Hello,

We are a small builder of single-seat electric multicopters, which we fly at airfields and take to shows by trailer. We make our own rotor arms. We now need the cabin pod that carries them, with seat, battery, controls and landing gear, and we expect to build 20 a year.

The pod carries one adult of up to 100 kg, who must be able to get in from either side with the arms fitted. Without arms it should weigh 190 kg. On the trailer it has a space 2.5 m long, 1.4 m wide and 1.7 m high.

There are four arms, 70 kg together. Each ends in a plain tube of 80 mm, of which 170 mm may go into the pod. The rotor is 1.6 m across, and its centre is 1.37 m along the arm from the joint on which the arm tilts. Each arm draws 200 A at 100 V, or 400 A for 30 seconds. The rotors are fixed to their arms, so the pod has to turn the arms through 90 degrees, from lift to forward thrust, within 10 seconds. It must still hold and move them with one rotor dead. One person should be able to take the arms off without tools, and must not be able to mix them up.

We want at least 12 kWh on board. The structure should stand 3 g. A touchdown at 2 m/s, with the rotors still carrying the weight, should leave nothing bent.

We fly in dry weather, but the pod stands outdoors and a shower must not harm it. Our workshop has saws, a welding set and hand tools, and no room for laminating. A damaged outer piece should be replaceable there on its own.

Regards

## Design

**What the arms do to the pod**

Pod, arms and passenger at the target masses come to 360 kg. A pod with a metal frame will probably be heavier than 190 kg, so I work the loads at 390 kg. Each rotor then lifts 390 × 9.81 / 4 = 956 N in hover.

The first choice is where the arms point. If they stand straight out sideways, tilting them takes almost no torque. But the front and rear rotors would then be only as far apart as their tilt axes, and the body has room for about 820 mm between those. Discs of 1.6 m would overlap. I sweep the arms 45 degrees, the front pair forward and the rear pair aft. Each rotor then stands 1.37 × sin 45 = 0.969 m ahead of or behind its axis. The centres are 2.76 m apart lengthwise and 2.54 m across. With the arms tilted, a disc passes a body of 810 mm width with about 64 mm to spare, which is why the body is no wider.

The price is torque. Each rotor twists its shaft with 956.5 × 0.969 = 927 N m, so a pair gives 1,850 N m.

**Two shafts that hold each other**

The front and rear pairs twist opposite ways. With a separate drive on each shaft, a lever arm of 75 mm would need 25 kN from each actuator, just to hover. Instead I join the two cross shafts by cranks of 130 mm and a push rod on each side, as a parallelogram. The moments cancel through the rods, and one actuator carries only the difference.

I size it for one dead rotor while the other three share the whole weight, a difference of 927 × 4 / 3 = 1,236 N m. The actuator is a 20 kN ball screw with a spring-applied brake. Its lever arm about the rear shaft is 75 mm in hover and 68 mm at the far end, so it gives at least 20,000 × 0.068 = 1,360 N m, where 16 kN would give only 1,090. The tilt uses 144 mm of its 150 mm stroke, which takes 7.2 s at 20 mm/s.

In hover the rod's line passes 96 mm from the shaft, so each rod is pressed with 927 / 0.0963 = 9.6 kN. A stainless tube of 25 × 6 over 821 mm between pins buckles at about 50 kN. The rods' 9.6 kN would also push the shafts apart and bend the frame. A 7075 strap of 20 × 8 mm, at nearly the height of the rod, ties the bearing housings together. Even if it took the whole force, it would see 9,600 / 160 = 60 MPa.

The shafts are 6061 tube, 88.9 × 6. Lift bends them upward with 956 × 1.051 m = 1,005 N m between the bearings. The push rods act 57 mm outside the bearings and bend them lengthwise with 9,600 × 0.057 = 547 N m. Together that is 1,144 N m, or 38 MPa in the full section. At 3 g it is 113 MPa, less some relief from the arms' own weight, and the actuator's full force adds at most 20,000 × 0.436 / 4 = 2,180 N m, or 72 MPa. Beside the welds of the rear shaft's levers 6061 yields at about 110 as welded. So this tube is sent out to be heat-treated to T6 once its levers are on, for about 240 MPa, and its ends are bored afterwards. The bearings align themselves, so the welded pads under the housings need no facing. Dowel sleeves locate each housing.

Each arm slides into a turned socket with a bore of 80.2 mm, on to a blind-mating connector, and a 16 mm ball lock pin holds it. A key pin stands at a different angle in each socket, so an arm can be locked only in its own.

**A frame, because the sides are full of holes**

A load-bearing shell is the obvious way to save weight. Here two doors and four arm bays open the sides, and the customer cannot laminate. So a welded cage carries everything and the skin is only cover. Two keels of 40 × 60 × 3 run 430 mm apart. Sawn tubes and laser-cut formers of 2 mm sheet are TIG welded to them in a jig. At 20 a year this needs no tooling beyond the jig.

The actuator pulls on a tail boom of 60 × 60 × 8, which runs through between two rear beams. Its pin stands 70 mm above the boom's middle, so 20 kN gives about 85 MPa at the section through a 36 mm hole; with walls of 6 mm it would be about 100. The force reverses, so the boom's welds need a fatigue test.

The skins are 3 mm ASA and tinted acrylic, thermoformed and trimmed on the router, in left and right halves except for the roof strip. Each half leans in from the centre seam, so that it leaves its form.

**Seat, battery and doors**

Three modules of 3.6 kWh fall short of 12 kWh; four give 14.4. They weigh 96 kg. Behind the seat they would stand some 640 mm further aft and move the balance point back by 96 × 640 / 390 = 158 mm. I lay them between the keels, under the floor. The seat pan rests on that floor, and about 950 mm remains over the cushion. The front shaft crosses the cabin under a folded cover, and the knees lie over it. Folded guards beside the seat close off the rods and serve as armrests.

With a side-hinged door under a fixed roof, the passenger would have to duck while climbing over an armrest 721 mm up. So the doors are gull wings on a roof spine, and they open the roof to within 90 mm of its middle. A 300 N gas strut acts on 100 mm with the door open, which gives 30 N m against an estimated 22 N m of door weight. With the door shut it acts on only 52 mm, so it twists the frame less.

**Landing**

Springs and dampers would add weight and joints, so the tubes themselves bend. The rear legs are 42CrMo4, 30 × 3, hardened to 46 HRC, with long roots that twist inside a cross pipe. For equal lift the balance point must lie midway between the shafts, 765 mm ahead of the wheels and about 1,050 mm behind the middle of the skid's runners. The rear legs then take 1,050 / 1,815 = 58% of the 399 kg found below, 116 kg each, and at 2 m/s ½ × 116 × 2² = 232 J. I estimate 34 N/mm and yield at 3,950 N, so a leg stores about 229 J, which is too little. The front is one bent loop of 6061 tube, and it is much stiffer.

**Wiring, assembly and service**

Each battery and arm circuit has two cores of 50 mm², which is 4 A/mm² at 200 A. The arm circuits enter the hollow shafts through lined slots, with slack loops outside. Power box, converter, computer and control board stand on a shelf behind the seat.

The cage is welded first. The shafts are built on the bench and lowered on to their sleeves. Rods, electrics, lower skins and gear follow, then battery, floors and seat, doors and glazing, and last the arm connectors. The modules lift out by their grips through the cabin, once harness, guards, shaft cover, seat and floors are out and the cables over them are unplugged and laid aside. That is slow, but skin, gear and shafts stay on.

**Check against the brief**

The main changes asked for below, a front landing spring, better rear legs and a second tilt drive, are not yet in the model that follows. They and the sums and tests named hold up its release.

- Trailer space: met, about 2,200 × 1,200 × 1,470 mm in 2,500 × 1,400 × 1,700.
- Tilt in 10 s: met on paper, 7.2 s.
- One rotor dead: not yet shown, and still to be tested. The drive gives 1,360 N m at its weaker end, against 1,236 × 399 / 390 = 1,264 when the other three rotors share the whole weight. Joint friction and the parts to be added must be worked out against that small margin; if they use it up, the actuator must be stronger.
- Arms off without tools, no mix-up: met. One pin frees each arm of 70 / 4 = 17.5 kg, and in a wrong socket its pin hole is at least 45 degrees off.
- Energy: met, 14.4 kWh nominal. Current for the arms: the parts are rated for 200 A each, or 400 A for 30 s, but the heating of the bundled cables has yet to be worked out.
- Mass of 190 kg: missed. I estimate 221 kg before cables, and their copper adds about 8 kg. With arms and passenger that makes 399 kg, slightly above the 390 I used for the loads. Formed panels and a welded cage cost this. Can the buyer accept that, and what the new springs and the second drive will add?
- 3 g: shown only for the shafts' full section and the front tubes. The cable slots, bolted trunnions and cage must be calculated too, with fatigue, and then tested. As welded, the rear shaft would have no margin beside its lever welds. Nor would the 100 × 5 mm tubes that carry the front sockets, at their root welds: 956 × 1.37 = 1,310 N m gives 39 MPa in hover and 3 × 39 = 117 at 3 g, against about 110. Both are heat-treated to T6 after welding, for about 240 MPa, and then machined. The front tubes then bear 240 / 117 = 2 times their load, and the rear shaft sees 113 + 72 = 185 MPa even with the actuator at full force.
- Touchdown at 2 m/s: missed in front, where I expect the loop to take a set above about 0.7 m/s; two bolts change it. It must become a hardened steel spring like the rear legs, its shape still to be worked out. At the rear it is narrowly missed by my estimate, 232 J against 229. The peak would be 3,970 / 9.81 = 405 kg. The wheels are 40 mm wide and rated for 400 kg, between cheeks 45 mm apart; 28 mm wide they would carry 250. The legs must store more, at a peak that the wheels can bear, and then be tested with them.
- Shower: to be tested. The bays stay open, so the cabin is not weather-tight. The boxes on the shelf, the tablet and the battery modules are therefore sealed to IP65 or better. Lacquer alone would not protect the control board, so it has a case with sealed plugs. The stop button, key switch, door switches, antenna, camera, altimeter and arm connectors still need such a rating, and the rear sockets need caps like the front ones. Water in a battery can start a fire, so the modules are closed too, but burst vents let the gas of a failing cell out into their ducts.
- Outer pieces replaced singly: met with a reservation. With the sealant in the seams cut, rear cowls come off with their screws once the arms are out, and so do belly pans once the landing gear is off; the others must also be cut from foam pads or adhesive.
- Seating and entry: to be tried with people.
- Workshop: it can saw, weld and assemble, if its set can TIG weld aluminium, which the buyer must confirm. Sheet work, machining, heat treatment and thermoforming must be bought in.

Three weak spots remain. The pod has no wing, so it can hold its height only with the arms partly tilted; at the full 90 degrees nothing carries the weight. Until a wing does, the flight computer must stop the tilt in flight where the rotors still hold the craft up; that limit isn't set yet. Does the buyer plan a wing? With the arms tilted, the front rotors hang below the wheels, so a tilt that jams in cruise rules out a normal landing. A second drive must be able to bring them back past a jammed actuator; it has to be worked out and adds weight. And the two lane plugs on the control board are alike, so those leads are checked in a low-voltage test before the battery modules are plugged in.

design.py (build123d, millimetres) builds the pieces and their assembly, and ends with product, the parts list, where each made piece names the folder of its shop programs. Its other words: bodies: what moves as one, the first standing still; joins: how the copies of a body hold; joints: a tree, each at 0 in the pose drawn; stops: copies that meet at the end of a range; loops: pins that close a linkage; cables: drawn only; order: each copy with the way it comes from, and how far; show: about six seconds of the product at work; carries: the load of its use; yearly: how many are made in a year; spec: the ratings, loads, sizes and flows of such a product; drives: what moves each axis; tools: tool points with their payload. Part 1 of 5:

FILE: design.py
"""Cabin pod of a single-seat multicopter, with its rotor arms taken off: x from nose to tail, the left side at -y."""

import bisect
import functools
import math

from build123d import *


LEFT, RIGHT = SIDES = (-1, 1)

# Skin: the side profile (x, z), drawn in toward the widest point of each flank
PROFILE = [(0, 840), (33, 966), (127, 1056), (314, 1158), (615, 1270), (923, 1356), (1240, 1420), (1522, 1460),
           (1714, 1464), (1830, 1406), (1937, 1239), (2068, 940), (2169, 638), (2200, 446), (2160, 326), (2025, 269),
           (1745, 244), (1288, 235), (845, 249), (476, 278), (245, 316), (122, 388), (39, 581)]
HALF_WIDTH = 405
WIDEST = Vector(1340, 0, 790)
FULLNESS, ROOF_EASE = 5.5, 1.2  # the flank is flat, the roof rounder than the belly
DRAFT = 0.025  # each half leans in from the centre seam
LEVELS = (-0.16, -0.08, 0, 0.1, 0.2, 0.3, 0.4, 0.5, 0.6, 0.69, 0.77, 0.84, 0.89, 0.93, 0.96, 0.98, 0.991, 0.9965, 0.999)
STATIONS = 100
WALL = 3
GAP, CORNER = 3, 7  # between panels, and at their corners; sealant fills the seams of fixed panels

# Seams, in side view
TIP_X, TIP_Z = 1576, 976  # rear tip of the glazing
BELT_ANGLE, CROWN_ANGLE = 18, 126
WAIST_Z, WAIST_END_X = 760, 1249
SILL_Z, PAN_Z = 570, 442
DOOR_X, ROOF_HALF, ROOF_END_X = 650, 90, 1262  # front and top edge of each door, and the end of the roof between them
PAN_EDGE = [(515, 335), (1000, 294)]
ARCH_X, ARCH_Z, ARCH_R = 1440, 460, 170
NOTCH_X = 1654
LEG_OPENING = [(1625, 380), (1680, 325), (1722, 367), (NOTCH_X - 7, PAN_Z)]
OUT_FRONT, OUT_REAR, OUT_LOW, OUT_HIGH = -100, 2300, 150, 1560  # beyond the skin

# Tilt shafts (x, z), and the bays that their knuckles sweep; these stay open, so the cabin is not weather-tight
FRONT_AXIS, REAR_AXIS = AXES = ((925, 555), (1745, 515))
TILT = 90
FRONT_BAY_R, FRONT_BAY_TOP, FRONT_BAY_REAR = 211, 75, 64
REAR_BAY_R, REAR_BAY_MARGIN = 199, 57
SWEEP = 45  # of each arm from its shaft
KNUCKLE_Y, KNUCKLE, KNUCKLE_WALLS, KNUCKLE_L = 300, 100, (5, 4), (170, 260)
PLATE_T, PLATE_L, PLATE_H, PLATE_CORNER = 10, 160, 150, 12
YOKE_T, YOKE_H, YOKE_DEEP, YOKE_W, YOKE_HOLE = 4, 140, 64, 50, 16
SOCKET_L, SOCKET_BORE = 100, 80.2  # an arm tube of 80 slides in by hand
RELIEF_D, RELIEF = 90, (10, 52)  # leaves a land for the arm at each end of the bore
SPIGOT_L, SPIGOT_D, END_T = 80, 89, 8
CONNECTOR_D, CONNECTOR_FLANGE, CONNECTOR_LIP, CONNECTOR_SCREWS, CONNECTOR_BACK = 44, 48, 4, 38, 30
KEY_D, KEY_L, KEY_R, KEY_ANGLES = 8, 50, 31, (0, 45, 90, 135)  # each arm fits one socket, one way up
LOCK_PIN_D, LOCK_PIN_AT, LOCK_BALL = 16, 68, 3
BEARING_BORE, BEARING_D, BEARING_B, BEARING_GRIP = 77.8, 108, 13.5, 0.02  # KP49BS on a k6 seat
BEARING_FLOAT = 0.5  # of each outer ring, either way
HOUSING_Y, HOUSING_T, HOUSING_R, HOUSING_RISE, HOUSING_EAR = 205, 20, 68, 70, 18
HOUSING_L, HOUSING_FOOT, HOUSING_BOLTS, HOUSING_LIP, HOUSING_ROOT = 184, 25, 160, 102, 4
DOWEL_D, DOWEL_BORE, DOWEL_L = 13, 10.5, 16  # round each housing bolt
TIE_W, TIE_T, TIE_EYE, TIE_RISE, TIE_PIN, TIE_PIN_L, TIE_SLOT = 20, 8, 17, 102, 12, 16, (14, 42)
RETAINER_T, RETAINER_CIRCLE, RETAINER_SCREWS = 2, 61, 6
SHAFT_D, SHAFT_WALL, SHAFT_BORE, SHAFT_BOLTS = 88.9, 6, 77.6, (135, 172)  # bored at both ends
SHAFT_SLOT, SHAFT_LINER = (42, 20), 2  # cable ways and their grommets
SHAFT_SLOT_ANGLES, SHAFT_CABLE = (270, 45), 17  # where they face in hover, and the cables' offset
TRUNNION_D, TRUNNION_BORES, TRUNNION_END_Y, TRUNNION_SPIGOT = 86, (66, 70), 117, 77.5
CRUSH_D, CRUSH_WALL, CRUSH_L = 16, 3, 75.7  # sleeves that the shaft bolts are tightened on
CRANK_R, CRANK_ANGLE, CRANK_EYE, CRANK_HUB, CRANK_HOLE, FORK = 130, 45, 22, 56, 16.1, 30
ROD_D, ROD_WALL, ROD_SETBACK, ROD_TAP = 25, 6, 36, 36
ROD_END_D, ROD_END_HEAD, ROD_END_BALL, ROD_END_B, ROD_END_C, ROD_END_H = 16, 42, 28.6, 21, 15, 66  # ISO 12240-4, M16
LEVER_R, LEVER_ANGLE, LEVER_EYE, LEVER_HUB, LEVER_T, LEVER_GAP = 102, 225, 19, 57, 8, 33.6
ACTUATOR_ANCHOR, ACTUATOR_SHUT, ACTUATOR_STROKE, ACTUATOR_PIN, ACTUATOR_PIN_L = (2150, 425), 330, 150, 12, 50
ACTUATOR_EYE, ACTUATOR_ROD, ACTUATOR_TUBE, ACTUATOR_MOTOR, ACTUATOR_GEAR = 32, 30, 50, 56, (45, 95)
ACTUATOR_PLUGS = (150, 175)  # power and command, along its motor
ACTUATOR_FORCE, ACTUATOR_SPEED = 20000, 20
ENCODER_D, ENCODER_B, READER_T, READER, READER_GAP = 102, 10, 3, 14, 1
LEAD_IN, PLAY = 1, 0.2

# Landing gear
GEAR_D, GEAR_SOCKET_D, GEAR_SOCKET_WALL, GEAR_PLAY = 35, 45, 6, 0.25
SKID_X, SKID_Y, SKID_WALL, SKID_R = 548, 193, 3, 80
SKID_TOP, SKID_KNEE, SKID_HEEL, SKID_BALL, SKID_TOE = 432, 197, 406, 176, (44, 102)
SKID_BOLT_Z, SKID_SOCKET_Z, SKID_SOCKET_L, SKID_OPENING = 412, 320, 115, 40
SKID_BEAM_BEVEL = 10  # its front corners clear the belly pans
LEG_X, LEG_Z, LEG_D, LEG_WALL, LEG_R, LEG_RAKE = 1629, 415, 30, 3, 105, 45
LEG_ROOT_Y, LEG_KNEE_Y, TRACK, LEG_RUN, LEG_ANKLE, LEG_TIP = 15, 350, 1136, 472, 100, 56
LEG_BOLTS, GEAR_PIPE_D, GEAR_PIPE_WALL, GEAR_PIPE_L = (35, 65, 95), 50, 10, 560
SHOE_BOLTS = (13, 42)  # along the tip of each leg
WHEEL_X, WHEEL_D, WHEEL_B, WHEEL_SLEEVE = 2100, 100, 40, 15
SHOE_D, SHOE_WALL = 45, 8  # as wide as the hub of a wheel for 400 kg
CHEEK_T, CHEEK_CORNER = 4, 6
CHEEK = [(0, -22), (48, -22), (88, -3), (184, 93), (176, 112), (124, 128), (0, 128)]  # along the leg, and up across it

# Welded cage
KEEL_Y, KEEL_W, KEEL_H, KEEL_TOP = 215, 40, 60, 385
TUBE_WALL, KEEL_WALL, TAIL_WALL, BOOM_WALL = 2, 3, 4, 8
BEAM, BUSH_D, BUSH_TAP, VENT = 40, 20, 38, 4
SHEET = 2
FRONT_X, SIDE_X, BULKHEAD_X, TAIL_X = 620, 1045, 1592, 1940
REAR_FORMER_AT, REAR_FORMER_LEAN, REAR_FORMER_FOOT = (2092, 586), 26, 28
FORMER_INSET, FORMER_WIDTH, FORMER_ARCS, BAND = 24, 48, 12, 40
TAB_W, TAB_ROOT, TAB_END = 24, 42, 12
PAD_D, PAD_T, PAD_GAP = 22, 6, 5  # rubber spacers and bond pads, free and as squeezed
WASHER_D, CUSHION_T, CUSHION_GAP = 14, 2, 1.6  # washers, gaskets and tape, free and as squeezed
FRONT_PAD_L, STRUT_ANGLE, REAR_PAD_L = 236, 45, 260
BOOM_END_X, BOOM_BEVEL, LUG_FOOT, REAR_BEAM_W = 2153, 30, (-52, 18), 100
BOOM_HOLE_D, BOOM_HOLES_X = 36, (1980, 2028, 2076)
HOOP_D, HOOP_R, HOOP_Y, HOOP_TOP, HOOP_POST = 30, 120, 205, 1425, (25, 50)
ROOF_FORK_D, ROOF_FORK_R, ROOF_FORK_Y, ROOF_FORK_KNEE, SPINE_END = 25, 75, 135, (1530, 1400), 510
RAIL, STAY_FOOT_X, STAY_ANGLE = 25, 1900, 45
SILL_X, SILL_Y = 1030, 385
BRACKET_T = 4
SILL_BRACKET = [(235, 340), (300, 400), (392, 525), (392, 545), (372.5, 545), (372.5, 568), (323, 610), (297, 610), (297, 530), (235, 440)]
TRAY_Z, FLOOR_Z, FLOOR_HALF, FRONT_FLOOR_T = 303, 445, 223, 3
PEDESTAL_GAP = (735, 1115)  # the floor and the tray's lips stop short of the front bearings
FLOOR_SCREWS, FLOOR_SCREW_Y, FLOOR_JOINT_X, FLOOR_NOTCH_X, LAP_X = (645, 710), 207, 1075, 870, 1455
FOOT_WELL_X, FOOT_WELL_RISE, FOOT_WELL_HALF, FOOT_RIB_Y = 370, 115, 190, 120
SHELF_Z, SHELF_HALF, SHELF_LIP = 800, 195, 30
DASH_Z, DASH_X, DASH_SLOPE, DASH_L, DASH_HALF, GUSSET_Y = 1050, 730, 70, 220, 230, 151
GUARD_X, GUARD_TOP, GUARD_FOOT, GUARD_EDGE_Y, GUARD_SKIRT, GUARD_GAP = (1122, BULKHEAD_X), 721, 30, 328, 38, 3
GUARD_POST_Y, GUARD_POST_L = 310, 150
CRANK_GUARD_X, CRANK_GUARD_Z, CRANK_GUARD_T = 795, 592, 3
COVER_R, COVER_HALF, COVER_FOOT, COVER_SCREW_Y = 73, 193, 24, 52
SAFE_CORNER = 15  # of sheet that the passenger can touch
ROD_SLOT_Z, ROD_SLOT = 632, (40, 104)
LOOM_Y, LOOM_Z, LOOM_HOLE, LOOM_BULKHEAD_Y = 262, 412, 30, 140
GROMMET_WALL, GROMMET_FLANGE, GROMMET_BARB = 3, 3.5, 0.7
BULKHEAD_SLOT, BULKHEAD_SLOT_Z, SLOT_CORNER = (230, 60), 838, 10  # for the power cables
LOOM_DROP_Y, CLIP_Z = 345, (535, 735)
CLIP_D, CLIP_W, CLIP_T, CLIP_LINER, CLIP_SCREW, CLIP_END = 13, 12, 0.8, 1.5, 14, 20
CLEAT_Z, CLEAT_L, CLEAT_W, CLEAT_SCREWS = 640, 244, 30, 226

# Where the panels are held, on the left side: black screws
FIXINGS = {
    "front": [("Lower shell", [(578, -389, 523)]), ("Lower shell", [(559, -304, 355), (599, -301, 349)]),
              ("Belly pan", [(652, -110, 272)])],
    "keel": [("Lower shell", [(829, -305, 331), (863, -309, 331)])],
    "side": [("Lower shell", [(1014, -365, 379)]), ("Belly pan", [(1076, -226, 277)])],
    "bulkhead": [("Lower shell", [(1549, -403, 532)]), ("Rear cowl", [(1636, -399, 490)]), ("Belly pan", [(1562, -120, 247)]),
                 (None, [(1624, -402, 900)]), (None, [(1564, -384, 1170)]), (None, [(1564, -190, 1428)])],
    "rear": [("Rear cowl", [(2064, -305, 586)]), ("Rear cowl", [(1957, -332, 808)]), ("Rear cowl", [(1862, -339, 999)]),
             ("Crown", [(1737, -326, 1257)])],
    "tail": [("Belly pan", [(1912, -110, 267)]), ("Belly pan", [(1912, -312, 360)])],
}
NOSE_PADS = [(80, 455), (100, 415), (330, 298), (378, 291)]
NOSE_PAD_Y = 28  # left and right in turn
GLAZING_INSET, GLAZING_FOOT = 7, 20  # the cage's edges under the windscreen, and where they start above its seam
BEAD_W, BEAD_INSET, BEAD_SET = 8, 15, 0.5  # the adhesive along them
SENSOR_AT, SENSOR_D, SENSOR_NECK, SENSOR_BACK = (257, -141, 338), 42, 20, 30
GASKET_T, GASKET_SET = 3, 0.8

# Gull-wing doors. Ribs and brackets are drawn outboard and up from the line midway between the hinges
HINGE_AT, HINGE_SLOPE, HINGE_Y, HINGE_SPAN, DOOR_SWING = (705, 1265), 13, 40, 480, 70
RIB_T, RIB_INSET, RIB_DEPTH, RIB_HUB, RIB_FOOT, RIB_HOLES = 8, 11, 30, 11, 70, (14, 28)
RIB_FOOT_W = (30, 16)  # the latch lever passes the rear one
NECK_INNER, NECK_OUTER, STOP_R = 60, 92, 50
RIB_PADS = (72, 48, 22)  # degrees above level, from the cabin's middle
HINGE_PIN, BUSHING_D, BUSHING_L, BUSHING_FLANGE, BUSHING_GRIP = 8, 10, 9.5, 1, 0.04
SLEEVE_D, SLEEVE_BORE, WASHER_T = 14, 6.1, 1.6
SLEEVES = {"Hinge": (2, 10), "Anchor": (16, 11), "Strut": (5, 11)}  # lengths of collar and journal
TOP_RAIL_D, TOP_RAIL_AT = 20, (150, -17)
STRUT_DOOR, STRUT_R, STRUT_SHUT_ANGLE = (316, -144), 105, 20
STRUT_L, STRUT_STROKE, STRUT_EYE, STRUT_TUBE = 335, 125, 10, (18, 167)
SPINE_W, SPINE_H, SPINE_DROP = 40, 20, 36
ROOF_PAD_Y = (14, 56)
DOOR_RAIL_Y, WAIST_RAIL_X, DOOR_FRAME_X, TAPES = 387.3, 800, (1010, 1530), (1020, 1342, 1188)
DOOR_POST_Y, DOOR_POST_TOP, POST_PADS = 383.5, 980, (660, 880, 965)
SEAL_T, SEAL_GAP, SEAL_W, SEAL_L, TAPE_L = 10, 7, 20, 425, 320
LATCH_X, LATCH_D, LATCH_HEAD, LATCH_L, LATCH_TONGUE, LATCH_RAMP = 1363, 16, 22, 42, 38, 9
LATCH_Z = SILL_Z + SEAL_GAP + RAIL / 2
LATCH_BOSS, LATCH_WING = 8, (34, 7, 12)  # the wing opens the door from outside
HANDLE_L, HANDLE_ANGLE, HANDLE_T, HANDLE_EYE, HANDLE_SCREWS, KNOB = 250, 135, 4, 11, (0, 26), (32, 29)
PULL_X, PULL_W, PULL_LOOP = 1070, 25, (22, 175)
DOOR_SWITCH_X, SWITCH_D, SWITCH_L = 1480, 12, 45
END_PLUG_HEAD, END_PLUG_DEEP = 4, 13

# Cabin
SEAT_DEPTH, SEAT_HEEL_X, SEAT_ANGLE, SEAT_KNEE, SEAT_TOP, SEAT_LIP = 395, 1515, 95, 1048, 1100, 30
SEAT_PAD, BACK_PAD, CUSHION_HALF, BACK_HALF = 40, 35, 190, 180
BACK_PAD_SPAN, WING, WING_ANGLE = (50, 590), 34, 45  # up the seat's back
HEAD_PAD, HEAD_PAD_Z, SEAT_TOP_BOLT = (210, 150, 50), 1305, (150, 1088)
STRAP_Y, STRAP_Z, STRAP_W = 75, 1140, 46
FITTING_T, FITTING_W, FITTING_TOE, FITTING_LEAF, FITTING_SLOT = 3, 56, 11, (15, 28), 20
TABLET, VESA, DASH_BUTTON_Y, DASH_HOLE = (280, 200, 12), 75, 190, 22.3
DASH_WINDOW, DASH_WINDOW_Y = (70, 150), 90  # air for the back of the tablet
ANTENNA_AT = (675, -90)
FAN, FAN_T, FAN_HOLES = 80, 25, 71.5
CABIN_FAN_AT = (290, 1000)  # draws air out of the cabin

# Battery and electronics
MODULES, MODULE_L, MODULE_W, MODULE_H, MODULE_PITCH, MODULE_SCREWS = 4, 235, 380, 134, 241, (160, 300)
CHANNEL_W, CHANNEL_H, MODULE_PLUG_X, POWER_PLUG = 216, 26, -80, (40, 34, 16)
DUCT_Y, DUCT_Z, DUCT, DUCT_RIM = 140, 348, (70, 36), 3  # cooling air and vent gas go aft through the modules, and out by the rear bays
GRIP_Y, GRIP, GRIP_HOLLOW = 170, (100, 22, 10), (100, 42, 22)
TRAY_WINDOW, ACCESS_D = (180, 220), 14  # under each module, and in the belly pans under its screws
KEEL_WINDOW, WINDOW_RIM = (200, 46), 22  # the tray is welded to the keels round these; what a window leaves round the screws of a box
FLOOR_PAD, FLOOR_PAD_Y, CABLE_PAD = (235, 30, 5), 127, (20, 210, 15)
BOXES = {  # x, y, length, width, height
    "Power box": (1760, -35, 140, 280, 90), "Converter": (1760, 150, 140, 70, 40),
    "Flight computer": (1895, -135, 90, 80, 36), "Backup battery": (1900, 145, 90, 70, 60),
    "Control board": (1900, 8, 120, 160, 36)}
BOX_EDGE, PLUG_D, PLUG_H, SERVICE_PLUG_D, POWER_PLUG_Z = 12, 12, 16, 24, 850
ACTUATOR_FEED, FEED_HOLE = (1805, 0), 46  # under the power box
SERVICE_PLUGS = ((1735, -140), (1785, -140))  # charge socket and isolating plug, reached through the left rear bay
FRONT_FEED_X, LOOM_TOP, SHELF_LOOM = 1100, 935, (1964, -100)
PLUGS = {  # on top of each box, from its middle
    "Power box": {"converter": (40, 110), "contactor A": (40, 60), "contactor B": (40, 35), "bus": (40, -100)},
    "Converter": {"in": (-30, 0), "out": (45, 0)}, "Backup battery": {"out": (-15, 0)},
    "Flight computer": {"camera": (-28, -24), "antenna": (-28, -8), "tablet": (-28, 8), "altimeter": (-28, 24),
                        "arm 1": (0, -24), "bus": (0, -8), "arm 2": (0, 8), "lane B": (0, 24),
                        "arm 3": (28, -24), "arm 4": (28, -8), "actuator": (28, 8), "lane A": (28, 24)}}
PLUGS["Control board"] = {
    "supply": (-46, 57), "backup": (-46, 37), "contactor A": (-46, 14), "contactor B": (-46, -8), "stop": (-46, -34), "key": (-46, -56),
    "cabin fan": (48, 62), "right fan": (48, 49), "left fan": (48, 36), "right door": (48, 21), "left door": (48, 6),
    "encoder": (48, -10), "lane A": (48, -32), "lane B": (48, -55)}
POWER_D, SIGNAL_D, CABLE_BEND = 14, 5, 3.6  # one core of 50 mm2, a screened lead, and their bends in diameters
CIRCUIT_PITCH, CORES = 35, (-10.5, 4.5, 14.5)  # plus, minus and the signal lead of each circuit, side by side

# Standard fasteners by thread: head and key, or flats and heights
CAP_HEADS = {4: (7, 3), 5: (8.5, 4), 6: (10, 5), 8: (13, 6), 10: (16, 8)}  # ISO 4762
BUTTON_HEADS = {4: (7.6, 2.5), 5: (9.5, 3), 6: (10.5, 4), 8: (14, 5), 10: (17.5, 6)}  # ISO 7380
LOCK_NUTS = {6: (10, 5.2, 7), 8: (13, 6.8, 9.2), 10: (16, 8.4, 11.4), 12: (18, 10.8, 14.4)}  # ISO 7040
CLINCH_NUTS = {5: (8.7, 2, 6.4), 6: (11, 4, 8.7)}  # body, height, hole
RIVET_NUT, RIVET_NUT_HEAD, RIVET_NUT_THREAD = (9, 14, 7.2), (13, 1.5), 6.5  # M6: body, its length, and the bore of its neck
SHOULDER_SCREWS = {12: (10, 16, 18, 9, 6), 16: (12, 18, 24, 11, 8)}  # thread, its length, head, height, key
CLEAR = {3: 3.4, 4: 4.5, 5: 5.5, 6: 6.6, 8: 9, 10: 11}
PITCH = {3: 0.5, 4: 0.7, 5: 0.8, 6: 1, 8: 1.25, 10: 1.5, 12: 1.75, 16: 2}

AFT, ACROSS, UP = Vector(1, 0, 0), Vector(0, 1, 0), Vector(0, 0, 1)
ON_BASE = (Align.CENTER, Align.CENTER, Align.MIN)


def sin(angle):
    return math.sin(math.radians(angle))


def cos(angle):
    return math.cos(math.radians(angle))


def tan(angle):
    return math.tan(math.radians(angle))


def polar(radius, angle, about=(0, 0)):
    return (about[0] + radius * cos(angle), about[1] + radius * sin(angle))


def sided(point, side):
    """A point or direction of the left side, on the given side."""
    x, y, z = point
    return Vector(x, -side * y, z)


def facing(origin, way, across=None):
    """The place at origin whose z points that way."""
    return Plane(origin=origin, x_dir=across, z_dir=way).location


def span(x0, x1, y0, y1):
    """A rectangle between these limits."""
    return Face.make_rect(abs(x1 - x0), abs(y1 - y0)).moved(Location(((x0 + x1) / 2, (y0 + y1) / 2)))


def link(*discs):
    """The outline round discs (centre, radius), given anticlockwise, and the tangents between them."""
    with BuildSketch() as outline:
        corners = []
        for (a, ra), (b, rb) in zip(discs, discs[1:] + discs[:1]):
            out = math.degrees(math.atan2(b[1] - a[1], b[0] - a[0]) - math.acos((ra - rb) / math.dist(a, b)))
            corners += [polar(ra, out, a), polar(rb, out, b)]
        Polygon(*corners, align=None)
        for centre, radius in discs:
            with Locations(centre):
                Circle(radius)
    return outline.face()


def grid(centre, length, width):
    return [(centre[0] + i * length / 2, centre[1] + j * width / 2) for i in SIDES for j in SIDES]


def mirrored(piece, plane=Plane.XZ):
    with BuildPart() as other:
        add(piece.mirror(plane))
    return other.part


def drill(holes):
    """Takes holes (mouth, direction, diameter, depth) out of the piece being built."""
    for mouth, way, d, depth in holes:
        add(Solid.make_cylinder(d / 2, depth, Plane(origin=mouth, z_dir=way)), mode=Mode.SUBTRACT)


def ring(outer, inner, length):
    with BuildPart() as part:
        with BuildSketch():
            Circle(outer / 2)
            if inner:
                Circle(inner / 2, mode=Mode.SUBTRACT)
        extrude(amount=length)
    return part.part


def turned(profile, holes=()):
    """A piece revolved about z from its half section (radius, z)."""
    with BuildPart() as part:
        with BuildSketch(Plane.XZ):
            Polygon(*profile, align=None)
        revolve(axis=Axis.Z)
        drill(holes)
    return part.part


def eased(r0, r1, z0, z1, c=0.5):
    """The half section of a ring whose edges are chamfered."""
    return [(r0 + c, z0), (r1 - c, z0), (r1, z0 + c), (r1, z1 - c), (r1 - c, z1), (r0 + c, z1), (r0, z1 - c), (r0, z0 + c)]


def sawn(section, length, bevels=(0, 0), holes=()):
    """A tube along x: (width, height, wall) or (diameter, wall), its ends bevelled about y."""
    *outside, wall = section
    with BuildPart() as tube:
        with BuildSketch(Plane.YZ.offset(-outside[-1])):
            if len(outside) == 1:
                Circle(outside[0] / 2)
                Circle(outside[0] / 2 - wall, mode=Mode.SUBTRACT)
            else:
                Rectangle(*outside)
                Rectangle(outside[0] - 2 * wall, outside[1] - 2 * wall, mode=Mode.SUBTRACT)
        extrude(amount=length + 2 * outside[-1])
        for x, bevel, keep in zip((0, length), bevels, (Keep.TOP, Keep.BOTTOM)):
            split(bisect_by=Plane(origin=(x, 0, 0), z_dir=(1, 0, -tan(bevel))), keep=keep)
        drill(holes)
    return tube.part


def bent_tube(points, d, wall, radius, holes=()):
    with BuildPart() as tube:
        with BuildLine() as path:
            FilletPolyline(*points, radius=radius)
        with BuildSketch(Plane(origin=points[0], z_dir=Vector(points[1]) - Vector(points[0]))):
            Circle(d / 2)
            Circle(d / 2 - wall, mode=Mode.SUBTRACT)
        sweep(path=path.wire())
        drill(holes)
    return tube.part


def folded(plane, points, t):
    """The section of sheet t thick that is bent along these points of its middle, with an inner radius of t."""
    points = [Vector(*p) for p in points]
    ways = [(b - a).normalized() for a, b in zip(points, points[1:])]
    sides = [Vector(-way.Y, way.X) for way in ways]
    mitres = [sides[0], *((a + b) / (1 + a.dot(b)) for a, b in zip(sides, sides[1:])), sides[-1]]
    faces = [[p + m * (way * t / 2) for p, m in zip(points, mitres)] for way in (1, -1)]
    section = Face(Wire.make_polygon(faces[1] + faces[0][::-1]))
    for k, (a, b) in enumerate(zip(ways, ways[1:]), 1):
        inner = int(a.cross(b).Z < 0)
        for corner, radius in ((faces[inner][k], t), (faces[1 - inner][k], 2 * t)):
            section = section.fillet_2d(radius, [section.vertices().sort_by_distance(corner)[0]])
    return plane * section


def flange(edge, width, angle, leaf):
    """Folds a leaf up from an edge of the sheet being built (x along the edge, y outward, z through the sheet)."""
    hinge = Axis(edge.offset(2 * SHEET).origin, edge.x_dir)
    revolve(Plane(origin=edge.origin, x_dir=edge.x_dir, z_dir=-edge.y_dir) * span(-width / 2, width / 2, 0, SHEET), hinge, angle)
    extrude((edge * leaf).rotate(hinge, angle), amount=SHEET, dir=edge.z_dir.rotate(hinge, angle))


# Skin and panels

OUTLINE = Edge.make_spline([Vector(x, 0, z) for x, z in PROFILE], periodic=True)
RAYS = sorted((math.atan2(ray.Z, ray.X), ray.length) for ray in (OUTLINE.position_at(k / 1000) - WIDEST for k in range(1000)))


def drawn_in(level, rise):
    """The share of the side profile that is left at this share of the half width, in a direction that rises so steeply."""
    return (1 - level**2) ** (1 / (FULLNESS - ROOF_EASE * rise)) * (1 - DRAFT * level)


@functools.cache
def skin(depth=0):
    """The left half of the body and a little of the right, depth below its outer face."""

    def spot(around, level):
        ray = OUTLINE.position_at(around % 1) - WIDEST
        return WIDEST + ray * drawn_in(level, ray.normalized().Z) - Vector(0, level * HALF_WIDTH, 0)

    def sunk(around, level):
        p = spot(around, level)
        if depth:
            normal = (spot(around + 1e-3, level) - spot(around - 1e-3, level)).cross(spot(around, level + 1e-5) - p)
            p += normal.normalized() * math.copysign(depth, normal.dot(WIDEST - p))
        return Vector(p.X, depth * (level > 0) - level * HALF_WIDTH, p.Z) if level in (LEVELS[0], LEVELS[-1]) else p

    rows = [[sunk(0.75 + k / STATIONS, level) for k in range(STATIONS)] for level in LEVELS]
    return Solid.make_loft([Wire([Edge.make_spline(row, periodic=True, parameters=list(range(STATIONS + 1)))]) for row in rows])


def outside(point):
    """Above 0 outside the skin, below 0 inside."""
    x, y, z = point - WIDEST
    angle, level = math.atan2(z, x), min(abs(y) / HALF_WIDTH, LEVELS[-1])
    k = bisect.bisect(RAYS, (angle,))
    (a0, r0), (a1, r1) = RAYS[k - 1], RAYS[k % len(RAYS)]
    radius = r0 + (r1 - r0) * ((angle - a0) % math.tau) / ((a1 - a0) % math.tau)
    return max(math.hypot(x, z) - radius * drawn_in(level, math.sin(angle)), abs(y) - HALF_WIDTH * LEVELS[-1])


def meets_skin(start, way):
    """Where a line from inside meets the outer face, and the outward direction there."""
    point, step = start, way.normalized() * WIDEST.X
    while step.length > 1e-4:
        step /= 2
        point += step * -math.copysign(1, outside(point))
    return point, Vector([outside(point + axis / 100) - outside(point - axis / 100) for axis in (AFT, ACROSS, UP)]).normalized()


def fixing(points, side=LEFT):
    """The places on the outer face of the screws or the pad that one tab carries."""
    hits = [meets_skin(WIDEST, Vector(p) - WIDEST) for p in points]
    normal = sum((n for _, n in hits), Vector()).normalized()
    return [Plane(origin=sided(p, side), z_dir=sided(normal, side)) for p, _ in hits]


def belt(x):
    return (x, TIP_Z - (TIP_X - x) * tan(BELT_ANGLE))


def crown_seam(x):
    return (x, TIP_Z + (x - TIP_X) * tan(CROWN_ANGLE))


TIP = (TIP_X, TIP_Z)
WAIST_START = (TIP_X - (TIP_Z - WAIST_Z) / tan(BELT_ANGLE), WAIST_Z)
CROWN_TOP = (TIP_X + (OUT_HIGH - TIP_Z) / tan(CROWN_ANGLE), OUT_HIGH)
ARCH_FOOT, ARCH_TOP = (ARCH_X, ARCH_Z - ARCH_R), (ARCH_X + ARCH_R, ARCH_Z)
ARCH_SEAM = (TIP_X, ARCH_Z - math.sqrt(ARCH_R**2 - (TIP_X - ARCH_X) ** 2))
BAY_FRONT, BAY_REAR = FRONT_AXIS[0] - FRONT_BAY_R, FRONT_AXIS[0] + FRONT_BAY_REAR
BAY_TOP, BAY_FLOOR = FRONT_AXIS[1] + FRONT_BAY_TOP, FRONT_AXIS[1] - FRONT_BAY_R
REAR_BAY = [(REAR_AXIS[0] + x, REAR_AXIS[1] + z, *arc) for x, z, *arc in (
    (-REAR_BAY_MARGIN, -REAR_BAY_MARGIN), (-REAR_BAY_MARGIN, REAR_BAY_R), (0, REAR_BAY_R), (REAR_BAY_R, 0, REAR_BAY_R),
    (REAR_BAY_R, -REAR_BAY_MARGIN))]
DOOR_GLASS = [belt(DOOR_X), WAIST_START, (WAIST_END_X, WAIST_Z), TIP, CROWN_TOP, (DOOR_X, OUT_HIGH)]

MODULE_X = [(FRONT_X + SHEET + BULKHEAD_X) / 2 + (k - (MODULES - 1) / 2) * MODULE_PITCH for k in range(MODULES)]
MODULE_HOLES = [hole for x in MODULE_X for hole in grid((x, 0), *MODULE_SCREWS)]

# Each panel's outline and openings (a third number is the radius of the arc to that corner), and how far it stays from the middle
PANELS = {
    "Windscreen": ([belt(OUT_FRONT), belt(DOOR_X), (DOOR_X, OUT_HIGH), (OUT_FRONT, OUT_HIGH)], [], 0),
    "Door glass": (DOOR_GLASS, [], ROOF_HALF),
    "Door panel": ([(BAY_FRONT, BAY_TOP), belt(BAY_FRONT), WAIST_START, (WAIST_END_X, WAIST_Z), TIP, (TIP_X, SILL_Z),
                    (BAY_REAR, SILL_Z), (BAY_REAR, BAY_TOP)], [], ROOF_HALF),
    "Lower shell": ([belt(OUT_FRONT), belt(BAY_FRONT), (BAY_FRONT, FRONT_AXIS[1]), (FRONT_AXIS[0], BAY_FLOOR, -FRONT_BAY_R),
                     (BAY_REAR, BAY_FLOOR), (BAY_REAR, SILL_Z), (TIP_X, SILL_Z), ARCH_SEAM, (*ARCH_FOOT, ARCH_R),
                     *PAN_EDGE[::-1], (PAN_EDGE[0][0], OUT_LOW), (OUT_FRONT, OUT_LOW)], [], 0),
    "Rear cowl": ([TIP, belt(OUT_REAR), (OUT_REAR, PAN_Z), (NOTCH_X, PAN_Z), (NOTCH_X, ARCH_Z), ARCH_TOP, (*ARCH_SEAM, ARCH_R)],
                  [REAR_BAY], 0),
    "Crown": ([TIP, crown_seam(ROOF_END_X), (ROOF_END_X, OUT_HIGH), (OUT_REAR, OUT_HIGH), belt(OUT_REAR)], [], 0),
    "Belly pan": ([(PAN_EDGE[0][0], OUT_LOW), *PAN_EDGE, ARCH_FOOT, (*polar(ARCH_R, -28, (ARCH_X, ARCH_Z)), -ARCH_R),
                   *LEG_OPENING, (OUT_REAR, PAN_Z), (OUT_REAR, OUT_LOW)], [], 0),
}


def side_view(corners):
    with BuildSketch() as view:
        with BuildLine():
            for a, b in zip(corners, corners[1:] + corners[:1]):
                RadiusArc(a[:2], b[:2], b[2]) if len(b) > 2 else Line(a[:2], b[:2])
        make_face()
    return view.face()


def panel_outline(name):
    """The panel in side view, half a gap inside its seams, with round corners."""
    corners, openings, _ = PANELS[name]
    wires = []
    for face, way in [(side_view(corners), -1), *((side_view(opening), 1) for opening in openings)]:
        wire = face.outer_wire().offset_2d(way * (GAP / 2 + CORNER)).offset_2d(-way * 2 * CORNER)
        wires.append(wire.offset_2d(way * CORNER))
    return Plane.XZ * Face(wires[0], wires[1:])


def panel_holes(name):
    places = [place for group in FIXINGS.values() for panel, points in group if panel == name for place in fixing(points)]
    holes = [(p.offset(3).origin, -p.z_dir, 6, WALL + 6) for p in places]
    if name == "Lower shell":
        sensor = fixing([SENSOR_AT])[0]
        holes.append((sensor.offset(3).origin, -sensor.z_dir, SENSOR_NECK + 2, WALL + 8))
    if name == "Belly pan":
        holes.append((Vector(SKID_X, -SKID_Y, PAN_EDGE[0][1] - 50), Vector(0, 0, 1), SKID_OPENING, 50))
        holes += [(meets_skin(Vector(x, y, TRAY_Z), -UP)[0] - UP * 3, UP, ACCESS_D, WALL + 6) for x, y in MODULE_HOLES if y < 0]
    if name == "Door panel":
        holes.append((Vector(LATCH_X, -HALF_WIDTH - 3, LATCH_Z), Vector(0, 1, 0), LATCH_D + 0.5, WALL + 6))
    return holes


@functools.cache
def panel(name):
    outline = panel_outline(name).moved(Location((0, -PANELS[name][2] - GAP / 2, 0)))
    outer, inner, holes = skin(), skin(WALL), panel_holes(name)
    with BuildPart() as part:
        extrude(outline, amount=HALF_WIDTH + 50, dir=(0, -1, 0))
        add(outer, mode=Mode.INTERSECT)
        add(inner, mode=Mode.SUBTRACT)
        drill(holes)
    return part.part


def make_left_windscreen():
    return panel("Windscreen")


def make_right_windscreen():
    return mirrored(panel("Windscreen"))


def make_left_door_glass():
    return panel("Door glass")


def make_right_door_glass():
    return mirrored(panel("Door glass"))


def make_left_door_panel():
    return panel("Door panel")


def make_right_door_panel():
    return mirrored(panel("Door panel"))


def make_left_lower_shell():
    return panel("Lower shell")


def make_right_lower_shell():
    return mirrored(panel("Lower shell"))


def make_left_rear_cowl():
    return panel("Rear cowl")


def make_right_rear_cowl():
    return mirrored(panel("Rear cowl"))


def make_left_crown():
    return panel("Crown")


def make_right_crown():
    return mirrored(panel("Crown"))


def make_left_belly_pan():
    return panel("Belly pan")


def make_right_belly_pan():
    return mirrored(panel("Belly pan"))


def make_roof_strip():
    """The glazing between the doors."""
    outline, outer, inner = Plane.XZ * span(DOOR_X + GAP / 2, ROOF_END_X - GAP / 2, TIP_Z, OUT_HIGH), skin(), skin(WALL)
    with BuildPart() as strip:
        extrude(outline, amount=ROOF_HALF - GAP / 2, dir=(0, -1, 0))
        add(outer, mode=Mode.INTERSECT)
        add(inner, mode=Mode.SUBTRACT)
        mirror(about=Plane.XZ)
    return strip.part


# Welded cage: tubes

KEEL_X, KEEL_Z = SKID_X + KEEL_H / 2, KEEL_TOP - KEEL_H / 2
TRAY_HALF = KEEL_Y - KEEL_W / 2
SKID_BEAM_L = 2 * KEEL_Y + KEEL_W - KEEL_H * tan(SKID_BEAM_BEVEL)
BOOM_X, REAR_BEAM_L = TAIL_X - REAR_BEAM_W, TRAY_HALF - KEEL_H / 2
BAY_X = BULKHEAD_X + SHEET
FRONT_PAD_Z = FRONT_AXIS[1] - HOUSING_RISE - BEAM / 2
STRUT_RISE = FRONT_PAD_Z - KEEL_TOP
BEARING_Y = HOUSING_Y + HOUSING_T - BEARING_B - BEARING_FLOAT
TIE_Y = HOUSING_Y + HOUSING_T + TIE_T / 2
ROD_Y, ROD_L = KNUCKLE_Y - PLATE_T - FORK / 2, math.dist(*AXES) - 2 * ROD_SETBACK
ROD_SLOPE = math.degrees(math.atan2(FRONT_AXIS[1] - REAR_AXIS[1], REAR_AXIS[0] - FRONT_AXIS[0]))
RAIL_Z = (LATCH_Z, WAIST_Z)
POST_X = (DOOR_FRAME_X[0] + RAIL / 2, DOOR_FRAME_X[1] - RAIL / 2)
HINGE = Plane(origin=(HINGE_AT[0], 0, HINGE_AT[1]), x_dir=ACROSS, z_dir=(cos(HINGE_SLOPE), 0, sin(HINGE_SLOPE)))
SPINE_START = Vector(FRONT_X + SHEET, 0, HINGE_AT[1] + (FRONT_X + SHEET - HINGE_AT[0]) * tan(HINGE_SLOPE) - SPINE_DROP / cos(HINGE_SLOPE))
HOOP_FOOT, REAR_PAD_TOP = STRAP_Z + BEAM / 2, KEEL_TOP + KEEL_H
REAR_FORMER = Plane(origin=(REAR_FORMER_AT[0], 0, REAR_FORMER_AT[1]), x_dir=ACROSS, z_dir=(cos(REAR_FORMER_LEAN), 0, sin(REAR_FORMER_LEAN)))
STAY_WAY = Vector(cos(STAY_ANGLE), 0, sin(STAY_ANGLE))
STAY_L = (REAR_FORMER.origin - Vector(STAY_FOOT_X, 0, KEEL_TOP)).dot(REAR_FORMER.z_dir) / STAY_WAY.dot(REAR_FORMER.z_dir)
SQUARE = (0, 0)


def rear_former_x(z):
    return REAR_FORMER_AT[0] - (z - REAR_FORMER_AT[1]) * tan(REAR_FORMER_LEAN)


def tie_z(x):
    return FRONT_AXIS[1] + TIE_RISE - (x - FRONT_AXIS[0]) * tan(ROD_SLOPE)


def through(places, d, size, way=UP):
    """Holes right through a tube of this size, at places along it."""
    return [(Vector(x, 0, 0) + way * (size / 2), -way, d, size) for x in places]


def vent(x, size):
    """Lets the welding heat out of a closed tube."""
    return [(Vector(x, 0, -size / 2), UP, VENT, size / 4)]


def about(middle, *offsets):
    return [middle + side * offset for side in SIDES for offset in offsets]


# Section, length, end bevels and holes of each sawn piece
TUBES = {
    "Keel": ((KEEL_W, KEEL_H, KEEL_WALL), TAIL_X - KEEL_X, SQUARE, []),
    "Skid beam": ((KEEL_H, KEEL_H, KEEL_WALL), SKID_BEAM_L, (-SKID_BEAM_BEVEL, SKID_BEAM_BEVEL),
                  through(about(SKID_BEAM_L / 2, SKID_Y), GEAR_SOCKET_D + GEAR_PLAY, KEEL_H, ACROSS)),
    "Skid socket": ((GEAR_SOCKET_D, GEAR_SOCKET_WALL), SKID_SOCKET_L, SQUARE, through([SKID_BOLT_Z - SKID_SOCKET_Z], 8 + PLAY, GEAR_SOCKET_D)),
    "Rear beam": ((REAR_BEAM_W, KEEL_H, KEEL_WALL), REAR_BEAM_L, SQUARE, vent(REAR_BEAM_L / 2, KEEL_H)),
    "Tail boom": ((KEEL_H, KEEL_H, BOOM_WALL), BOOM_END_X - BOOM_X, (0, BOOM_BEVEL),
                  through([x - BOOM_X for x in BOOM_HOLES_X], BOOM_HOLE_D, KEEL_H, ACROSS)),
    "Front pad": ((BEAM, BEAM, KEEL_WALL), FRONT_PAD_L, (-STRUT_ANGLE / 2, STRUT_ANGLE / 2),
                  through(about(FRONT_PAD_L / 2, HOUSING_BOLTS / 2), BUSH_D + 0.25, BEAM) + vent(FRONT_PAD_L / 2, BEAM)),
    "Pad strut": ((BEAM, BEAM, KEEL_WALL), STRUT_RISE / sin(STRUT_ANGLE), (STRUT_ANGLE - 90, STRUT_ANGLE / 2), []),
    "Rear pad": ((KEEL_W, KEEL_H, TAIL_WALL), REAR_PAD_L, SQUARE, through(about(REAR_AXIS[0] - BAY_X, HOUSING_BOLTS / 2), BUSH_D + 0.25, KEEL_H)
                 + through([LEG_X - BAY_X], GEAR_PIPE_D + 0.25, KEEL_W, ACROSS)),
    "Gear pipe": ((GEAR_PIPE_D, GEAR_PIPE_WALL), GEAR_PIPE_L, SQUARE, through(about(GEAR_PIPE_L / 2, *LEG_BOLTS), 8 + PLAY, GEAR_PIPE_D)),
    "Sill": ((RAIL, RAIL, TUBE_WALL), BULKHEAD_X - SILL_X, SQUARE, through([DOOR_SWITCH_X - SILL_X], SWITCH_D + PLAY, RAIL)),
    "Guard post": ((RAIL, RAIL, TUBE_WALL), GUARD_POST_L, SQUARE, []),
    "Hoop post": ((*HOOP_POST, KEEL_WALL), HOOP_FOOT - BEAM - REAR_PAD_TOP, SQUARE, []),
    "Harness bar": ((BEAM, BEAM, KEEL_WALL), 2 * HOOP_Y + HOOP_D, SQUARE, through(about(HOOP_Y + HOOP_D / 2, STRAP_Y), BUSH_D + 0.25, BEAM, ACROSS)),
    "Spine": ((SPINE_W, SPINE_H, TUBE_WALL), SPINE_END - HINGE.to_local_coords(SPINE_START).Z, (HINGE_SLOPE, 0), vent(BEAM, SPINE_H)),
    "Roof link": ((SPINE_W, SPINE_H, TUBE_WALL), rear_former_x(HOOP_TOP) - BAY_X - HOOP_D, (0, -REAR_FORMER_LEAN), vent(BEAM / 2, SPINE_H)),
    "Stay": ((RAIL, RAIL, TUBE_WALL), STAY_L, (STAY_ANGLE - 90, STAY_ANGLE - REAR_FORMER_LEAN), vent(STAY_L / 2, RAIL)),
    "Front knuckle": ((KNUCKLE, KNUCKLE_WALLS[0]), KNUCKLE_L[0], (SWEEP, 0), []),
    "Rear knuckle": ((KNUCKLE, KNUCKLE, KNUCKLE_WALLS[1]), KNUCKLE_L[1] - END_T, (SWEEP, 0), []),
    "Cross tube": ((SHAFT_D, SHAFT_WALL), 2 * BEARING_Y, SQUARE, through(about(BEARING_Y, *SHAFT_BOLTS), 10 + PLAY, SHAFT_D, ACROSS)),
    "Crush sleeve": ((CRUSH_D, CRUSH_WALL), CRUSH_L, SQUARE, [(AFT * 0, AFT, 10 + PLAY, CRUSH_L)]),
    "Top rail": ((TOP_RAIL_D, TUBE_WALL), HINGE_SPAN - RIB_T, SQUARE, vent(BEAM, TOP_RAIL_D)),
    "Waist rail": ((RAIL, RAIL, TUBE_WALL), DOOR_FRAME_X[1] - RAIL - WAIST_RAIL_X, SQUARE,
                   [(Vector(PULL_X - WAIST_RAIL_X, 0, RAIL / 2), -UP, RIVET_NUT[0], RAIL / 2)]),
    "Bottom rail": ((RAIL, RAIL, TUBE_WALL), POST_X[1] - POST_X[0], SQUARE, through([LATCH_X - DOOR_FRAME_X[0]], LATCH_D + 0.25, RAIL, ACROSS)),
    "Front post": ((RAIL, RAIL, TUBE_WALL), RAIL_Z[1] - RAIL_Z[0] - RAIL, SQUARE, vent(BEAM, RAIL)),
    "Rear post": ((RAIL, RAIL, TUBE_WALL), DOOR_POST_TOP - LATCH_Z + RAIL / 2, SQUARE, []),
    "Wheel shoe": ((SHOE_D, SHOE_WALL), LEG_TIP, SQUARE, through(SHOE_BOLTS, 8 + PLAY, SHOE_D)),
}

# The seats of the landing gear, which are drilled out after welding
BORES = {"Gear pipe": [(AFT * x, way, LEG_D + GEAR_PLAY, GEAR_PIPE_L / 2 - LEG_ROOT_Y + LEAD_IN) for x, way in ((0, AFT), (GEAR_PIPE_L, -AFT))],
         "Skid socket": [(AFT * 0, AFT, GEAR_D + GEAR_PLAY, SKID_SOCKET_L)], "Wheel shoe": [(AFT * 0, AFT, LEG_D + GEAR_PLAY, LEG_TIP)]}
HOOP = [Vector(0, y, z) for y, z in ((-HOOP_Y, HOOP_FOOT), (-HOOP_Y, HOOP_TOP), (HOOP_Y, HOOP_TOP), (HOOP_Y, HOOP_FOOT))]
ROOF_FORK_SIDE = [Vector(BULKHEAD_X, 0, ROOF_FORK_KNEE[1]), Vector(ROOF_FORK_KNEE[0], 0, ROOF_FORK_KNEE[1]),
                  HINGE.from_local_coords((0, -SPINE_DROP, SPINE_END + ROOF_FORK_D / 2))]
ROOF_FORK = [corner + ACROSS * (side * ROOF_FORK_Y) for side in SIDES for corner in ROOF_FORK_SIDE[::-side]]
ANCHOR_BUSH_L, DOWEL_SEAT = FLOOR_Z - 2 * SHEET - KEEL_TOP, DOWEL_L / 2 + LEAD_IN


def bored(name):
    section, length, bevels, holes = TUBES[name]
    return sawn(section, length, bevels, holes + BORES[name])


def make_keel():
    return sawn(*TUBES["Keel"])


def make_skid_beam():
    """As deep as the keels, whose ends are welded to it all round."""
    return sawn(*TUBES["Skid beam"])


def make_skid_socket():
    return bored("Skid socket")


def make_rear_beam():
    return sawn(*TUBES["Rear beam"])


def make_tail_boom():
    """Anchors the actuator. It runs through between the two rear beams, and its sides keep their ends square."""
    return sawn(*TUBES["Tail boom"])


def make_front_pad():
    return sawn(*TUBES["Front pad"])


def make_pad_strut():
    return sawn(*TUBES["Pad strut"])


def make_rear_pad():
    return sawn(*TUBES["Rear pad"])


def make_gear_pipe():
    return bored("Gear pipe")


def make_sill():
    return sawn(*TUBES["Sill"])


def make_sill_bracket():
    """Carries the front of a sill, and a guard post, from the keel."""
    with BuildPart() as bracket:
        with BuildSketch():
            Polygon(*SILL_BRACKET, align=None)
            with Locations((LOOM_Y, LOOM_Z)):
                Circle(LOOM_HOLE / 2, mode=Mode.SUBTRACT)
        extrude(amount=BRACKET_T / 2, both=True)
    return bracket.part


def make_guard_post():
    return sawn(*TUBES["Guard post"])


def make_hoop_post():
    return sawn(*TUBES["Hoop post"])


def make_harness_bar():
    return sawn(*TUBES["Harness bar"])


def make_spine():
    return sawn(*TUBES["Spine"])


def make_roof_fork():
    """Takes the spine round both sides of the passenger's head."""
    return bent_tube(ROOF_FORK, ROOF_FORK_D, TUBE_WALL, ROOF_FORK_R)


def make_roof_link():
    return sawn(*TUBES["Roof link"])


def make_stay():
    return sawn(*TUBES["Stay"])


def make_roll_hoop():
    return bent_tube(HOOP, HOOP_D, TUBE_WALL, HOOP_R)


def seat_section(core):
    """The half section of a dowel sleeve's reamed seat, down to a hole of this radius; it ends in the drill's cone."""
    return [(core, -DOWEL_SEAT - (DOWEL_D / 2 - core) * tan(31)), (DOWEL_D / 2, -DOWEL_SEAT), (DOWEL_D / 2, 0)]


def bush(length, mouth):
    """Welded into the cage and tapped M10."""
    core = (10 - PITCH[10]) / 2
    return turned([*mouth, (BUSH_D / 2, 0), (BUSH_D / 2, -length), (core, -length), (core, -BUSH_TAP), (5, -BUSH_TAP)])


def make_front_bush():
    return bush(BEAM, seat_section(5))


def make_rear_bush():
    return bush(KEEL_H, seat_section(5))


def make_anchor_bush():
    return bush(ANCHOR_BUSH_L, [(5, 0)])

def make_anchor_lug():
    """Drawn from the actuator's rear pin."""
    foot, (toe, heel) = KEEL_TOP - ACTUATOR_ANCHOR[1], LUG_FOOT
    with BuildPart() as lug:
        with BuildSketch():
            Polygon((toe, foot), (heel, foot), (LEVER_EYE, 0), polar(LEVER_EYE, 180 - BOOM_BEVEL), align=None)
            Circle(LEVER_EYE)
            Circle((ACTUATOR_PIN + PLAY) / 2, mode=Mode.SUBTRACT)
        extrude(amount=LEVER_T / 2, both=True)
    return lug.part


# Welded cage: formers, whose bent tabs carry the skin

def station(x):
    return Plane(origin=(x, 0, 0), x_dir=ACROSS, z_dir=AFT)


NOSE = Plane.XZ.offset(-SHEET / 2)
NOSE_FIXINGS = [fixing([(x, -NOSE_PAD_Y, z)], SIDES[k % 2])[0] for k, (x, z) in enumerate(NOSE_PADS)]
KEEL_BRACKET = Plane.XY.offset(KEEL_TOP - KEEL_H - SHEET)
FOOT_WELL = [(FRONT_X + SHEET, FLOOR_Z - SHEET / 2), (FOOT_WELL_X, FLOOR_Z - SHEET / 2),
             (FOOT_WELL_X - FOOT_WELL_RISE, FLOOR_Z - SHEET / 2 + FOOT_WELL_RISE)]
FOOT_WELL_UNDER = [(x - SHEET / 2 * tan(22.5), z - SHEET / 2) for x, z in FOOT_WELL[1:]]
GLAZED = Face(Wire.make_polygon([(x, z + GLAZING_FOOT) for x, z in (belt(OUT_FRONT), belt(FRONT_X), (FRONT_X, OUT_HIGH), (OUT_FRONT, OUT_HIGH))]))
DASH = [(FRONT_X + SHEET, DASH_Z - SHEET / 2), (DASH_X, DASH_Z - SHEET / 2), polar(DASH_L, -DASH_SLOPE, (DASH_X, DASH_Z - SHEET / 2))]
DASH_FACE = Plane(origin=Plane.XZ.from_local_coords(polar(DASH_L / 2, -DASH_SLOPE, DASH[1])), x_dir=ACROSS,
                  z_dir=(sin(DASH_SLOPE), 0, cos(DASH_SLOPE))).offset(SHEET / 2)
SHELF_TOP = SHELF_Z + SHEET
FLOOR_HOLES = [(x, side * FLOOR_SCREW_Y) for x in FLOOR_SCREWS for side in SIDES]
SEAT_HOLES = [(x, side * FLOOR_SCREW_Y) for x in (sum(GUARD_X) - LAP_X, LAP_X) for side in SIDES]
SEAT_TOP_HOLES = [(y, SEAT_TOP_BOLT[1]) for y in about(0, SEAT_TOP_BOLT[0])]
STRAP_HOLES = [(y, STRAP_Z) for y in about(0, STRAP_Y)]
FANS_AT = [CABIN_FAN_AT, *((y, DUCT_Z) for y in about(0, DUCT_Y))]
BOX_HOLES = [hole for x, y, length, width, _ in BOXES.values() for hole in grid((x, y), length - 2 * BOX_EDGE, width - 2 * BOX_EDGE)]
CLIP_HOLES = [(side * (LOOM_DROP_Y - CLIP_SCREW), z) for side in SIDES for z in CLIP_Z]
CLEAT_HOLES = [(y, CLEAT_Z) for y in about(0, CLEAT_SCREWS / 2)]
LANES = [(k - MODULES / 2 - 0.5) * CIRCUIT_PITCH for k in range(MODULES + 2)]  # left arm, the modules, right arm
REAR_FEEDS = [(REAR_AXIS[0], y) for y in about(0, LANES[-1] + sum(CORES[:2]) / 2)]


def skin_points(plane, centre, inset, start):
    """Half of the line on which the plane cuts the skin, inset deep, and the inward direction at each point."""
    for k in range(2 * FORMER_ARCS + 1):
        angle = start + 90 * k / FORMER_ARCS
        point, normal = meets_skin(plane.from_local_coords(centre), plane.x_dir * cos(angle) + plane.y_dir * sin(angle))
        outward = Vector(normal.dot(plane.x_dir), normal.dot(plane.y_dir))
        point = plane.to_local_coords(point) - outward * (inset / outward.length**2)
        yield Vector(point.X, point.Y), -outward.normalized()


def skin_section(plane, centre, inset=FORMER_INSET, width=FORMER_WIDTH, whole=True):
    """Outer and inner outline, in arcs, of a band that follows the skin round a centre: all round, or the half ahead of it."""
    points, faces = list(skin_points(plane, centre, inset, 90)), []
    for depth in (0, width):
        line = [p + inward * depth for p, inward in points]
        for k in (0, -1):
            line[k] = Vector(centre[0], line[k].Y)
        with BuildSketch() as section:
            with BuildLine():
                for k in range(0, 2 * FORMER_ARCS, 2):
                    a, b, c = line[k:k + 3]
                    ThreePointArc(a, b, c) if (b - a).cross((c - a).normalized()).length > PLAY else Line(a, c)
                mirror(about=Plane.YZ) if whole else Line(line[-1], line[0])
            make_face()
        faces.append(section.face())
    return faces


def tab(plane, places, screwed):
    """Stands a tab on the former being built, and folds it to lie under these places on the skin."""
    seats = [plane.to_local_coords(place.offset(-WALL - PAD_GAP).origin) for place in places]
    normal = Vector([places[0].z_dir.dot(axis) for axis in (plane.x_dir, plane.y_dir, plane.z_dir)])
    middle = sum(seats, Vector()) / len(seats)
    up, under = (UP, 0) if middle.Z > 0 else (-UP, SHEET)
    out = Vector(normal.X, normal.Y).normalized()
    angle = math.degrees(math.atan2(normal.dot(out), -normal.dot(up)))
    along = out * cos(angle) + up * sin(angle)
    reach = (abs(middle.Z - under) - 2 * SHEET * (1 - cos(angle))) / sin(angle)
    root = middle - along * reach
    edge = Plane(origin=root - (normal + up) * (2 * SHEET), x_dir=out.cross(up), z_dir=up)
    holes = [((seat - root).dot(edge.x_dir), (seat - root).dot(along)) for seat in seats]
    width = TAB_W + 2 * max(abs(x) for x, _ in holes)
    with BuildSketch() as leaf:
        add(span(-width / 2, width / 2, 0, max(y for _, y in holes) + TAB_END))
        fillet(leaf.vertices().group_by(Axis.Y)[-1], TAB_END / 3)
        if screwed:
            with Locations(holes):
                Circle(CLINCH_NUTS[5][2] / 2, mode=Mode.SUBTRACT)
    extrude(edge * span(-width / 2, width / 2, -TAB_ROOT, 0), amount=SHEET, dir=up)
    flange(edge, width, angle, leaf.face())
